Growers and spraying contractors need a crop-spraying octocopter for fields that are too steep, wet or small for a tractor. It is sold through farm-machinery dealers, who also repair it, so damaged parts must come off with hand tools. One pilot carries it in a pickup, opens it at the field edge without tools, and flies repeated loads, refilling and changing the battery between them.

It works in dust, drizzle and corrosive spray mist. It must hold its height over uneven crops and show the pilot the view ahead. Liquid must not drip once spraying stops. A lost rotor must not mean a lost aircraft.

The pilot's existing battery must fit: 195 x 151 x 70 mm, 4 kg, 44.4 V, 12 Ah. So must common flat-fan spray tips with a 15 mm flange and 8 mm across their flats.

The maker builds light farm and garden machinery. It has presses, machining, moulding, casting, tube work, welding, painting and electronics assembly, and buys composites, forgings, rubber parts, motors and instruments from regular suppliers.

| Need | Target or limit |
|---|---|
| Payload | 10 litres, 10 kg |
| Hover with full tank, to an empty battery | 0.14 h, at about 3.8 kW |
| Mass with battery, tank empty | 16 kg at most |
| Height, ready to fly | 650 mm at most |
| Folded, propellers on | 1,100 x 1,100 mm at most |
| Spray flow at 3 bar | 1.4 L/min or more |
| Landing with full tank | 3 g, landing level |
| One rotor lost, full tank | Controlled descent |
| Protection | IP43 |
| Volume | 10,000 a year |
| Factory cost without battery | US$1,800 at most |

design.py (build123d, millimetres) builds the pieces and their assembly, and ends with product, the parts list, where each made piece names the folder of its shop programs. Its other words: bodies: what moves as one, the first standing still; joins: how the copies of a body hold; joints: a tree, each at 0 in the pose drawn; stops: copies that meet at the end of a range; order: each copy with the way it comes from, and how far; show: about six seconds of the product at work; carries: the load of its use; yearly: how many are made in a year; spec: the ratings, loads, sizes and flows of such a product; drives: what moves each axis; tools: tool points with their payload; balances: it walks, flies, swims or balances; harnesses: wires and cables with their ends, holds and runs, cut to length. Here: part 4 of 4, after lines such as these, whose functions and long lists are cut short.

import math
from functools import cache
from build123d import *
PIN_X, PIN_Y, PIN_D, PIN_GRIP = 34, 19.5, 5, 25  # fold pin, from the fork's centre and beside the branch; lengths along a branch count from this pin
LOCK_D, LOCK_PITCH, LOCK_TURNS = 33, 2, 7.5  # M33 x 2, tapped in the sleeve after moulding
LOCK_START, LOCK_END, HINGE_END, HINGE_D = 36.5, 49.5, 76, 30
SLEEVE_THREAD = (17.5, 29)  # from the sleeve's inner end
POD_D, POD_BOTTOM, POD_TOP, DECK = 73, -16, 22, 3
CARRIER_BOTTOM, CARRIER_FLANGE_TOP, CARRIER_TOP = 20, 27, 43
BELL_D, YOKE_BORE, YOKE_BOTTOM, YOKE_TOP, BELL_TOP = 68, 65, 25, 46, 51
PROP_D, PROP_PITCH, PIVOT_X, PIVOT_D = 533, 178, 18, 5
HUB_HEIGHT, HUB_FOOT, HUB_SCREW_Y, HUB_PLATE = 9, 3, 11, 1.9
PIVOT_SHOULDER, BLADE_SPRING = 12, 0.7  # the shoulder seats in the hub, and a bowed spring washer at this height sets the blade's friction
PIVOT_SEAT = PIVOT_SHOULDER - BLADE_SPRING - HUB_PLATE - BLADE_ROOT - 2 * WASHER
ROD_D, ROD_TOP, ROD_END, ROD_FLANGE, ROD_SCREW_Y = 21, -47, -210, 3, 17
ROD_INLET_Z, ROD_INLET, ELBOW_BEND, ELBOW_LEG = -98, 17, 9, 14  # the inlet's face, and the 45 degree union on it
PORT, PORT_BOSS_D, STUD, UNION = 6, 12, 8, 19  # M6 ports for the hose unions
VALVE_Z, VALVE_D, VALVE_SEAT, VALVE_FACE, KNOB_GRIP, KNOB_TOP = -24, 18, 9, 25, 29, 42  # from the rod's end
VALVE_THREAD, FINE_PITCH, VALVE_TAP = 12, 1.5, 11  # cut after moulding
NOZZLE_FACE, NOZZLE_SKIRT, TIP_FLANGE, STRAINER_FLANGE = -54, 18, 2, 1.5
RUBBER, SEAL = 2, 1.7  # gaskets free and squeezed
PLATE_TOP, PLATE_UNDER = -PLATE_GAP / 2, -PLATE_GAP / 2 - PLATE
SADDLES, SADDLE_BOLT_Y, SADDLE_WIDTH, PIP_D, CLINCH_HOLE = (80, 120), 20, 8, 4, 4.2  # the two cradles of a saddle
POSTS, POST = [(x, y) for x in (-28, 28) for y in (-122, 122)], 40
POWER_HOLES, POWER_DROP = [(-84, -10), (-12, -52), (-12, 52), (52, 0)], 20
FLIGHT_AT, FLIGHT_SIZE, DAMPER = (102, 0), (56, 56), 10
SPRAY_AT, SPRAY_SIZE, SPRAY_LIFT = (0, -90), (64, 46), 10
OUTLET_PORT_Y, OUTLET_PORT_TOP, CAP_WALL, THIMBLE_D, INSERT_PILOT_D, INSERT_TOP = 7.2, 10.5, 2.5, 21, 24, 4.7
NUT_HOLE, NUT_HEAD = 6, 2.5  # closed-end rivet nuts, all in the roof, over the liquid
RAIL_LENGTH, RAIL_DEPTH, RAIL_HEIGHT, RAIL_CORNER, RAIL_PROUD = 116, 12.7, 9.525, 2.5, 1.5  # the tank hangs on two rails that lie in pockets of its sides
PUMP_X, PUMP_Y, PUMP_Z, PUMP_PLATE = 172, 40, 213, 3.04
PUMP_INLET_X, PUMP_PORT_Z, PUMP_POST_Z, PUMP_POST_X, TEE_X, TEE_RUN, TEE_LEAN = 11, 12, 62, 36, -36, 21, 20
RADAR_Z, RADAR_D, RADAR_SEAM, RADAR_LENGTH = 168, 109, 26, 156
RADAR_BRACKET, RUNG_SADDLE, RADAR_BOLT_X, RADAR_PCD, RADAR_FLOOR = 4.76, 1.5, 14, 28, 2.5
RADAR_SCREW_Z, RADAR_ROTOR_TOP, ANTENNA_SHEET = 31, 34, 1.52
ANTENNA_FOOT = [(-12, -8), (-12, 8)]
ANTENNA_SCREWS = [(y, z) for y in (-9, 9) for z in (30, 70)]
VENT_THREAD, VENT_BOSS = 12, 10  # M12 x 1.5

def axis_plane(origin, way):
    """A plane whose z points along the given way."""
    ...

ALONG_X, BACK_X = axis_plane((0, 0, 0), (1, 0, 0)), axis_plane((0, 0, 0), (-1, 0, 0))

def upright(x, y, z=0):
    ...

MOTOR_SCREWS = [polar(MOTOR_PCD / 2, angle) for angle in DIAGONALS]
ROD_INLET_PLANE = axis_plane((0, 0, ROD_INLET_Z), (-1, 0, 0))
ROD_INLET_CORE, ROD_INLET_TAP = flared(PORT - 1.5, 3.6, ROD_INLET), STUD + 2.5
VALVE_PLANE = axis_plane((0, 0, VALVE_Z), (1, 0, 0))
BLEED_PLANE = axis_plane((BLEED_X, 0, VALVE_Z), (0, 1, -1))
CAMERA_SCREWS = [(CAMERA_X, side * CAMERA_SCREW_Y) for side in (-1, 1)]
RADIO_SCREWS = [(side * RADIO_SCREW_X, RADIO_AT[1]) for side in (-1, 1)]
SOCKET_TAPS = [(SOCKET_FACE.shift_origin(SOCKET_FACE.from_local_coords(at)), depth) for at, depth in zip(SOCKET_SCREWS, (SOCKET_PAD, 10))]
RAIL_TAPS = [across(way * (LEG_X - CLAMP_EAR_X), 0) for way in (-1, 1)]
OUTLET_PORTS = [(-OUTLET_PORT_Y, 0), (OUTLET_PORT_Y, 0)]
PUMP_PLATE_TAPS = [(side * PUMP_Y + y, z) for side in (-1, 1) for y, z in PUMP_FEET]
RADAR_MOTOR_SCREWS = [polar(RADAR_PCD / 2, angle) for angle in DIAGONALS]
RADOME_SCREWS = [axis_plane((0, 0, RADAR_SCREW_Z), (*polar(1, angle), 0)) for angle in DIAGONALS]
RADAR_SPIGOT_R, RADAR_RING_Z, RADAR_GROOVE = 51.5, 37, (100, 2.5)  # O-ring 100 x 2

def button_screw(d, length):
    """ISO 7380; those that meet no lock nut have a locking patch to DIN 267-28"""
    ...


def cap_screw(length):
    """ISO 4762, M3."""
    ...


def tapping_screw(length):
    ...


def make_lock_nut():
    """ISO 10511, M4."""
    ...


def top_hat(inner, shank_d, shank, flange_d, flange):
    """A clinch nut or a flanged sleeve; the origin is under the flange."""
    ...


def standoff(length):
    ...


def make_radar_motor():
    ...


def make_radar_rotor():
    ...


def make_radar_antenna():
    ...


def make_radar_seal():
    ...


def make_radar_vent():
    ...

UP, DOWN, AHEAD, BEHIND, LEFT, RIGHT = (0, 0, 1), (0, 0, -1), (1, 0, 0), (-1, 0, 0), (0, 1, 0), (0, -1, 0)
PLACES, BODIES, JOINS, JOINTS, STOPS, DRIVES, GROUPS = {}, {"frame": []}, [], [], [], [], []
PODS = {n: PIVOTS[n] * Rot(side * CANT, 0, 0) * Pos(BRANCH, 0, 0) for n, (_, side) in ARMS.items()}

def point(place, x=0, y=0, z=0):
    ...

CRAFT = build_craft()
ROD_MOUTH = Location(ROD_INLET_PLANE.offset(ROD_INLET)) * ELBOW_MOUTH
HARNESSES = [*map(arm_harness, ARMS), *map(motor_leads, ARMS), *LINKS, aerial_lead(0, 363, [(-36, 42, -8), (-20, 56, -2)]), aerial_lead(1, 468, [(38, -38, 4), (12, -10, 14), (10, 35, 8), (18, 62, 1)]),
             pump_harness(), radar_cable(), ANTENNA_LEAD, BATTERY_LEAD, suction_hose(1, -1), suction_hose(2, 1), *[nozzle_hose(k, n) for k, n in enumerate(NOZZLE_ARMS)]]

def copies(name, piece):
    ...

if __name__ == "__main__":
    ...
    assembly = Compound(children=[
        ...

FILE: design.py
        *copies("Radar motor", make_radar_motor()),  # Radar motor
        *copies("Radar rotor", make_radar_rotor()),  # Radar rotor
        *copies("Radar antenna", make_radar_antenna()),  # Radar antenna
        *copies("Radar O-ring", make_radar_seal()),  # Radar O-ring
        *copies("Radar vent", make_radar_vent()),  # Radar vent
        *copies("Screw M3x6", button_screw(3, 6)),  # Screw M3x6
        *copies("Screw M3x8", button_screw(3, 8)),  # Screw M3x8
        *copies("Screw M3x10", button_screw(3, 10)),  # Screw M3x10
        *copies("Screw M3x12", button_screw(3, 12)),  # Screw M3x12
        *copies("Screw M4x12", button_screw(4, 12)),  # Screw M4x12
        *copies("Screw M4x35", button_screw(4, 35)),  # Screw M4x35
        *copies("Screw M4x40", button_screw(4, 40)),  # Screw M4x40
        *copies("Screw M4x45", button_screw(4, 45)),  # Screw M4x45
        *copies("Screw M3x45", cap_screw(45)),  # Screw M3x45
        *copies("Tapping screw 2.9x9.5", tapping_screw(9.5)),  # Tapping screw 2.9x9.5
        *copies("Tapping screw 2.9x13", tapping_screw(13)),  # Tapping screw 2.9x13
        *copies("Clinch nut M3", top_hat(3, CLINCH_HOLE, 0.9, 6.3, 1.5)),  # Clinch nut M3
        *copies("Lock nut M4", make_lock_nut()),  # Lock nut M4
        *copies("Standoff M3x10", standoff(SPRAY_LIFT)),  # Standoff M3x10
        *copies("Standoff M3x20", standoff(POWER_DROP)),  # Standoff M3x20
        *copies("Standoff M3x40", standoff(POST)),  # Standoff M3x40
    ])


# ---------------------------------------------------------------- the product

NYLON, EPDM, CIRCUIT, ALLOY = ("PA6-GF30", "black plastic"), ("rubber EPDM", "black rubber"), ("FR4", "green"), ("aluminium 6061-T6", "black anodised")
DIE_CAST, SHEET, TUBE = ("aluminium A380", "black paint"), ("aluminium 5052-H32", "black anodised"), ("aluminium 7075-T6", "black anodised")
MOTOR = "frameless outrunner motor 6013, 150 KV, 24 slots, 28 poles, 44.4 V 1000 W"
PUMP = "diaphragm pump with motor, check valves and 4-20 mA pressure sensor, 48 V 20 W, 1 L/min at 3 bar"
RADAR_MOTOR = "direct-drive motor 42 mm with driver, angle sensor and slip ring, 12 V 4 W"


def made(folder, material, finish, **words):
    return {"folder": folder, "material": material, "finish": finish, **words}


def bought(name, material, finish, grams, **words):
    return {"bought": name, "material": material, "finish": finish, "grams": grams, **words}


def thread(d, plane, start, end, male=False, pitch=None):
    return {"male": male, "d": d, "pitch": pitch or {3: 0.5, 4: 0.7, 6: 1}[d], "from": point(Location(plane), z=start), "to": point(Location(plane), z=end)}


def running(turns, pumps):
    return {**{f"rotor {n}": 360 * turns * (-1) ** n for n in PODS}, "radar": 180 * turns, "front pump": 360 * pumps, "rear pump": 360 * pumps}


SHOW = [{"move": running(1, 0), "seconds": 2}, {"move": running(3, 2), "seconds": 3, "steady": True}]

product = {
    "name": "Crop-spraying octocopter, 10 litres",
    "yearly": 10000,
    "pieces": {
        "Top cover": made("top_cover", "PC-ABS", "white plastic"),
        "Lower cover": made("lower_cover", "PC-ABS", "white plastic"),
        "Belly pan": made("belly_pan", "PC-ABS", "white plastic"),
        "Socket seal": made("socket_seal", "foam", "dark grey foam"),
        "Lower plate": made("lower_plate", *ALLOY),
        "Upper plate": made("upper_plate", *ALLOY),
        "Arm saddle": made("arm_saddle", *DIE_CAST),
        "Leg post": made("leg_post", *DIE_CAST),
        "Arm seal": made("arm_seal", *EPDM),
        "Air filter": made("air_filter", "foam", "dark grey foam"),
        "Power board": made("power_board", *CIRCUIT),
        "Flight controller": made("flight_controller", *CIRCUIT),
        "Spray board": made("spray_board", *CIRCUIT),
        "Speed controller": made("speed_controller", *CIRCUIT),
        "Root tube": made("root_tube", *TUBE),
        "Fork": made("fork", "aluminium A356", "black paint"),
        "Hinge end": made("hinge_end", *DIE_CAST, threads=[thread(LOCK_D, ALONG_X, LOCK_START, LOCK_END, True, LOCK_PITCH)]),
        "Fold brake": made("fold_brake", *EPDM),
        "Lock sleeve": made("lock_sleeve", *NYLON, threads=[thread(LOCK_D, Plane.XY, *SLEEVE_THREAD, pitch=LOCK_PITCH)]),
        "Branch tube": made("branch_tube", *TUBE),
        "Hose clip": made("hose_clip", *NYLON),
        "Hose hanger": made("hose_hanger", *NYLON),
        "Root clip": made("root_clip", *NYLON),
        "Root bung": made("root_bung", *EPDM),
        "Motor base": made("motor_base", *NYLON),
        "Pod cover": made("pod_cover", *NYLON),
        "Lamp lens": made("lamp_lens", "PC", "#e0203c plastic"),
        "Stator carrier": made("stator_carrier", *ALLOY, threads=[thread(3, upright(x, y), POD_TOP, CARRIER_FLANGE_TOP) for x, y in MOTOR_SCREWS]),
        "Motor bell": made("motor_bell", *DIE_CAST, threads=[thread(3, upright(0, y), BELL_TOP, BELL_TOP - 6) for y in (-HUB_SCREW_Y, HUB_SCREW_Y)]),
        "Motor shaft": made("motor_shaft", "stainless steel 420", "stainless steel"),
        "Propeller hub": made("propeller_hub", *DIE_CAST, threads=[thread(4, upright(x, 0), HUB_HEIGHT - PIVOT_SEAT, 0) for x in (-PIVOT_X, PIVOT_X)]),
        "Hub plate": made("hub_plate", *SHEET),
        "Blade CCW": made("blade_ccw", *NYLON),
        "Blade CW": made("blade_cw", *NYLON),
        "Drop rod": made("drop_rod", *NYLON, threads=[thread(PORT, ROD_INLET_PLANE, ROD_INLET, ROD_INLET - ROD_INLET_TAP)]),
        "Rod foot": made("rod_foot", *NYLON),
        "Rod boot": made("rod_boot", *EPDM),
        "Feed tube": made("feed_tube", "stainless steel 316", "stainless steel"),
        "Nozzle body": made("nozzle_body", *NYLON, threads=[thread(VALVE_THREAD, VALVE_PLANE, VALVE_FACE, VALVE_FACE - VALVE_TAP, pitch=FINE_PITCH)]),
        "Nozzle cap": made("nozzle_cap", "PP", "#f0501e plastic"),
        "Nozzle gasket": made("nozzle_gasket", *EPDM),
        "Bleed knob": made("bleed_knob", "PP", "#f0501e plastic", threads=[thread(VALVE_THREAD, Plane.XY, VALVE_SEAT + SEAL + 5, VALVE_FACE + 1, True, FINE_PITCH)]),
        "Bleed disc": made("bleed_disc", *EPDM),
        "Leg socket": made("leg_socket", *DIE_CAST, threads=[thread(4, plane, 0, -depth) for plane, depth in SOCKET_TAPS]),
        "Leg": made("leg", *TUBE),
        "Skid": made("skid", *TUBE),
        "Skid tee": made("skid_tee", *NYLON),
        "Skid pad": made("skid_pad", *EPDM),
        "Rung": made("rung", *TUBE),
        "Radar rung": made("radar_rung", *TUBE),
        "Rung tee": made("rung_tee", *NYLON),
        "Tank clamp": made("tank_clamp", *NYLON),
        "Leg clip": made("leg_clip", *NYLON),
        "Tank": made("tank", "HDPE", "#dcdcd2 plastic"),
        "Tank rail": made("tank_rail", "aluminium 6061-T6", "clear anodised", threads=[thread(4, plane, 0, -RAIL_DEPTH) for plane in RAIL_TAPS]),
        "Filler cap": made("filler_cap", "PP", "black plastic"),
        "Filler gasket": made("filler_gasket", "foam", "dark grey foam"),  # closed-cell EPDM
        "Outlet cap": made("outlet_cap", "PP", "black plastic"),
        "Outlet insert": made("outlet_insert", "PP", "black plastic", threads=[thread(PORT, upright(x, y), OUTLET_PORT_TOP, SEAL) for x, y in OUTLET_PORTS]),
        "Outlet gasket": made("outlet_gasket", *EPDM),
        "Battery tray": made("battery_tray", *NYLON),
        "Pump plate": made("pump_plate", *SHEET, threads=[thread(3, upright(y, z), PUMP_PLATE, 0) for y, z in PUMP_PLATE_TAPS]),
        "Pump hood": made("pump_hood", "ASA", "#26282c plastic"),
        "Radar bracket": made("radar_bracket", *SHEET),
        "Rung saddle": made("rung_saddle", *NYLON),
        "Radar base": made("radar_base", "aluminium A380", "#77756f paint", threads=[thread(3, screw, RADAR_SPIGOT_R, RADAR_SPIGOT_R - 4) for screw in RADOME_SCREWS]),
        "Radome": made("radome", "ASA", "#85837d plastic", threads=[thread(VENT_THREAD, Plane.XY, RADAR_LENGTH, RADAR_LENGTH - VENT_BOSS, pitch=FINE_PITCH)]),
        "Vent gasket": made("vent_gasket", *EPDM),
        "Antenna carrier": made("antenna_carrier", *SHEET),
        "Stator stack": bought(MOTOR, "laminated silicon steel", "steel", 114),
        "Stator winding": bought(MOTOR, "copper", "copper", 61),
        "Magnet ring": bought(MOTOR, "steel with neodymium magnets", "black paint", 82),
        "Bearing outer ring": {"bought": "BEARING 688"},
        "Bearing inner ring": {"bought": "BEARING 688"},
        "Circlip": bought("shaft circlip DIN 471 8 x 0.8, groove 7.6 x 0.9", "spring steel", "blackened spring steel", 0.235, flexible=True),
        "Bearing spring": bought("wave spring washer for bearing 625, 15.6 x 12.8 x 0.2, 20 N", "spring steel", "bright steel", 0.098, flexible=True),
        "Shim ring": bought("shim ring 8 x 10 x 0.5, stainless", "stainless steel", "stainless steel", 0.11),
        "Limiter": bought("flanged compression limiter M3, 4.5 x 3, knurled", "stainless steel", "stainless steel", 0.45),
        "Blade spring": bought("curved spring washer 12 x 5.3 x 0.25, 1.3 high, 28 N at 0.7", "spring steel", "stainless steel", 0.18, flexible=True),
        "Blade washer": bought("ptfe washer M5, 5.2 x 15 x 0.5", "PTFE", "white plastic", 0.2),
        "Blade screw": bought("shoulder screw 5 x 12, M4, low head, with locking patch", "stainless steel", "stainless steel", 3.7,
                              threads=[thread(4, Plane.XY, -PIVOT_SHOULDER, -PIVOT_SHOULDER - 5, True)]),
        "Fold pin": bought("shoulder screw 5 x 25, M4, low head", "stainless steel", "blackened steel", 5.8, threads=[thread(4, Plane.XY, -PIN_GRIP, -PIN_GRIP - 7, True)]),
        "Blind rivet": bought("blind rivet 3.2 x 6, dome, aluminium, grip 1.5 to 3.5", "aluminium AlMg3.5", "black anodised", 0.34, set=True),
        "Spray tip": bought("flat-fan spray tip 110-01, 0.39 L/min at 3 bar", "acetal with a stainless orifice", "#f07a1e plastic", 2),
        "Nozzle strainer": bought("nozzle strainer 100 mesh with check valve, opens at 0.35 bar", "PP and stainless steel", "green plastic", 2),
        "Hose union": bought("push-in hose union M6 with sealing ring and hexagon socket, for 8 x 5 hose, 10 bar", "stainless steel", "blackened steel", 11,
                             threads=[thread(PORT, Plane.XY, 0, -STUD, True)]),
        "Hose elbow": bought("swivel hose union 45 degrees, M6 with sealing ring and union nut, for 8 x 5 hose, 10 bar", "stainless steel", "blackened steel", 14,
                             threads=[thread(PORT, Plane.XY, 0, -STUD, True)]),
        "Hose tee": bought("push-in branch tee M10x1, 8 mm tube, 10 bar", "acetal", "black plastic", 12, threads=[thread(10, ALONG_X, -TEE_X - 20, -TEE_X - 14, True, 1)]),
        "Pump": bought(PUMP, "stainless steel and PP", "black plastic", 150, threads=[thread(10, axis_plane((0, 0, PUMP_PORT_Z), BEHIND), 20, 13, pitch=1), thread(PORT, upright(PUMP_INLET_X, 0), 0, STUD + 2),
                                                                            thread(3, axis_plane((0, 0, PUMP_POST_Z), AHEAD), PUMP_POST_X, PUMP_POST_X - 8)]),
        "Pump rotor": bought(PUMP, "stainless steel and copper", "stainless steel", 70),
        "Filler strainer": bought("basket strainer for an 80 mm filler neck, 50 mesh", "PP", "white plastic", 13),
        "Outlet strainer": bought("thimble strainer 21 x 30, 100 mesh in a rubber frame", "rubber EPDM", "black rubber", 3),
        "Sensor bush": bought("top-hat sealing bush for a 16 mm hole and a 12 mm stem", "rubber EPDM", "black rubber", 1.5),
        "Level sensor": bought("optical liquid sensor 5 V, barbed 12 mm stem, M8 socket", "PC", "#dcdcd2 plastic", 8),
        "Rivet nut": bought("closed-end sealing rivet nut M4, knurled", "stainless steel", "stainless steel", 2, set=True, threads=[thread(4, Plane.XY, NUT_HEAD, -11)]),
        "Battery": bought("lithium polymer battery pack 12S 44.4 V 12 Ah, with protection board and thermistor", "pouch cells in a PC case", "black plastic", 4000),
        "Battery strap": bought("battery strap 20 mm with buckle", "fabric", "black fabric", 16),
        "Battery socket": bought("anti-spark battery socket 150 A, board mount", "PA6", "#e08a1e plastic", 12),
        "Battery plug": bought("anti-spark battery plug 150 A", "PA6", "#e08a1e plastic", 18),
        "Camera": bought("forward camera 123 degrees, USB, 5 V 1 W", "aluminium", "black plastic", 25,
                         threads=[thread(3, upright(0, y), PLATE_UNDER, PLATE_UNDER - 6) for _, y in CAMERA_SCREWS]),
        "Camera window": bought("glass window 20.8 x 1.1", "glass", "clear", 1),
        "Radio": bought("radio link 2.4 GHz, control and video, 5 V 4 W", "aluminium", "grey anodised", 45, threads=[thread(3, upright(x, 0), 0, 6) for x, _ in RADIO_SCREWS]),
        "Aerial": bought("dipole aerial 2.4 GHz with coaxial lead", "ABS", "black plastic", 10),
        "Blanking plug": bought("rubber blanking plug for a 7 mm hole", "rubber", "black rubber", 0.4),
        "Satellite receiver": bought("satellite receiver with compass, 5 V 0.3 W", "ABS", "black plastic", 18),
        "Damper": bought("rubber buffer mount 7 x 10 M3, two tapped holes", "steel and rubber", "black rubber", 1,
                         threads=[thread(3, Plane.XY, 0, 4.7), thread(3, Plane.XY, DAMPER, DAMPER - 4.9)]),
        "Grommet": bought("rubber grommet for a 10 mm hole, 10 x 7, 2 mm panel", "rubber", "black rubber", 0.6),
        "Radar motor": bought(RADAR_MOTOR, "aluminium and copper", "black anodised", 45,
                              threads=[thread(3, upright(x, y), RADAR_FLOOR, RADAR_FLOOR + 6) for x, y in RADAR_MOTOR_SCREWS]),
        "Radar rotor": bought(RADAR_MOTOR, "aluminium and steel", "grey anodised", 28,
                              threads=[thread(3, upright(x, y), RADAR_ROTOR_TOP, RADAR_ROTOR_TOP - 6) for x, y in ANTENNA_FOOT]),
        "Radar antenna": bought("radar front end 24 GHz with patch antenna, 12 V 8 W", "FR4 and aluminium", "green plastic", 50,
                                threads=[thread(3, axis_plane((0, y, z), AHEAD), 0, 5.4) for y, z in ANTENNA_SCREWS]),
        "Radar O-ring": {"bought": "ORING 100x2"},
        "Radar vent": bought("membrane vent IP67, screw-in M12 x 1.5", "PA6", "#e6e632 plastic", 2, threads=[thread(VENT_THREAD, Plane.XY, 0, -10, True, FINE_PITCH)]),
        "Screw M3x6": {"bought": "ISO7380 M3x6", "finish": "stainless steel"},
        "Screw M3x8": {"bought": "ISO7380 M3x8", "finish": "stainless steel"},
        "Screw M3x10": {"bought": "ISO7380 M3x10", "finish": "stainless steel"},
        "Screw M3x12": {"bought": "ISO7380 M3x12", "finish": "stainless steel"},
        "Screw M4x12": {"bought": "ISO7380 M4x12", "finish": "stainless steel"},
        "Screw M4x35": {"bought": "ISO7380 M4x35", "finish": "stainless steel"},
        "Screw M4x40": {"bought": "ISO7380 M4x40", "finish": "stainless steel"},
        "Screw M4x45": {"bought": "ISO7380 M4x45", "finish": "stainless steel"},
        "Screw M3x45": {"bought": "ISO4762 M3x45", "finish": "stainless steel"},
        "Tapping screw 2.9x9.5": {"bought": "TAPPING 2.9x9.5", "finish": "stainless steel"},
        "Tapping screw 2.9x13": {"bought": "TAPPING 2.9x13", "finish": "stainless steel"},
        "Clinch nut M3": {"bought": "CLINCH M3", "finish": "stainless steel"},
        "Lock nut M4": {"bought": "ISO10511 M4", "finish": "stainless steel"},
        "Standoff M3x10": bought("hexagon standoff M3 x 10, female-female, aluminium", "aluminium", "aluminium", 0.5, threads=[thread(3, Plane.XY, 0, SPRAY_LIFT)]),
        "Standoff M3x20": bought("hexagon standoff M3 x 20, female-female, aluminium", "aluminium", "aluminium", 1.0, threads=[thread(3, Plane.XY, 0, POWER_DROP)]),
        "Standoff M3x40": bought("hexagon standoff M3 x 40, female-female, aluminium", "aluminium", "aluminium", 2.0, threads=[thread(3, Plane.XY, 0, POST)]),
    },
    "bodies": BODIES,
    "joins": JOINS,
    "joints": JOINTS,
    "stops": STOPS,
    "drives": DRIVES,
    "harnesses": HARNESSES,
    "order": GROUPS + CRAFT.steps,
    "tools": [{"on": "Tank-1", "at": [-5, 0, 280], "payload_kg": 10}],
    "carries": [{"on": ["Tank-1"], "newtons": 98}],
    "balances": True,
    "show": SHOW,
    "spec": {"grams": 15600, "size": [None, None, 593], "volts": 44.4, "watts": 3800, "ip": 43, "run_hours": 0.14,  # 11.6 kg and the 4 kg battery; the watts and hours need 13.8 kg
             "loads": [{"on": "Motor bell-1", "newtons": 50, "way": UP},  # one rotor's full thrust
                       {"on": "Tank-1", "newtons": 460, "way": DOWN}],  # liquid, battery and pumps in a 3 g landing
             "flows": [{"of": "water", "bar": 3, "in": point(PODS[7] * ROD_MOUTH, z=-1),
                        "out": point(PODS[7], z=ROD_END + NOZZLE_FACE - SEAL - 6), "bore": 2},
                       {"of": "air", "bar": 3, "in": point(PODS[7], z=ROD_END), "out": point(PODS[7] * Pos(0, 0, ROD_END) * Location(BLEED_PLANE), z=VALVE_D / 2 - 1.5),
                        "open": {"bleed 7": 720}, "shut": {"bleed 7": 0}}]},
}
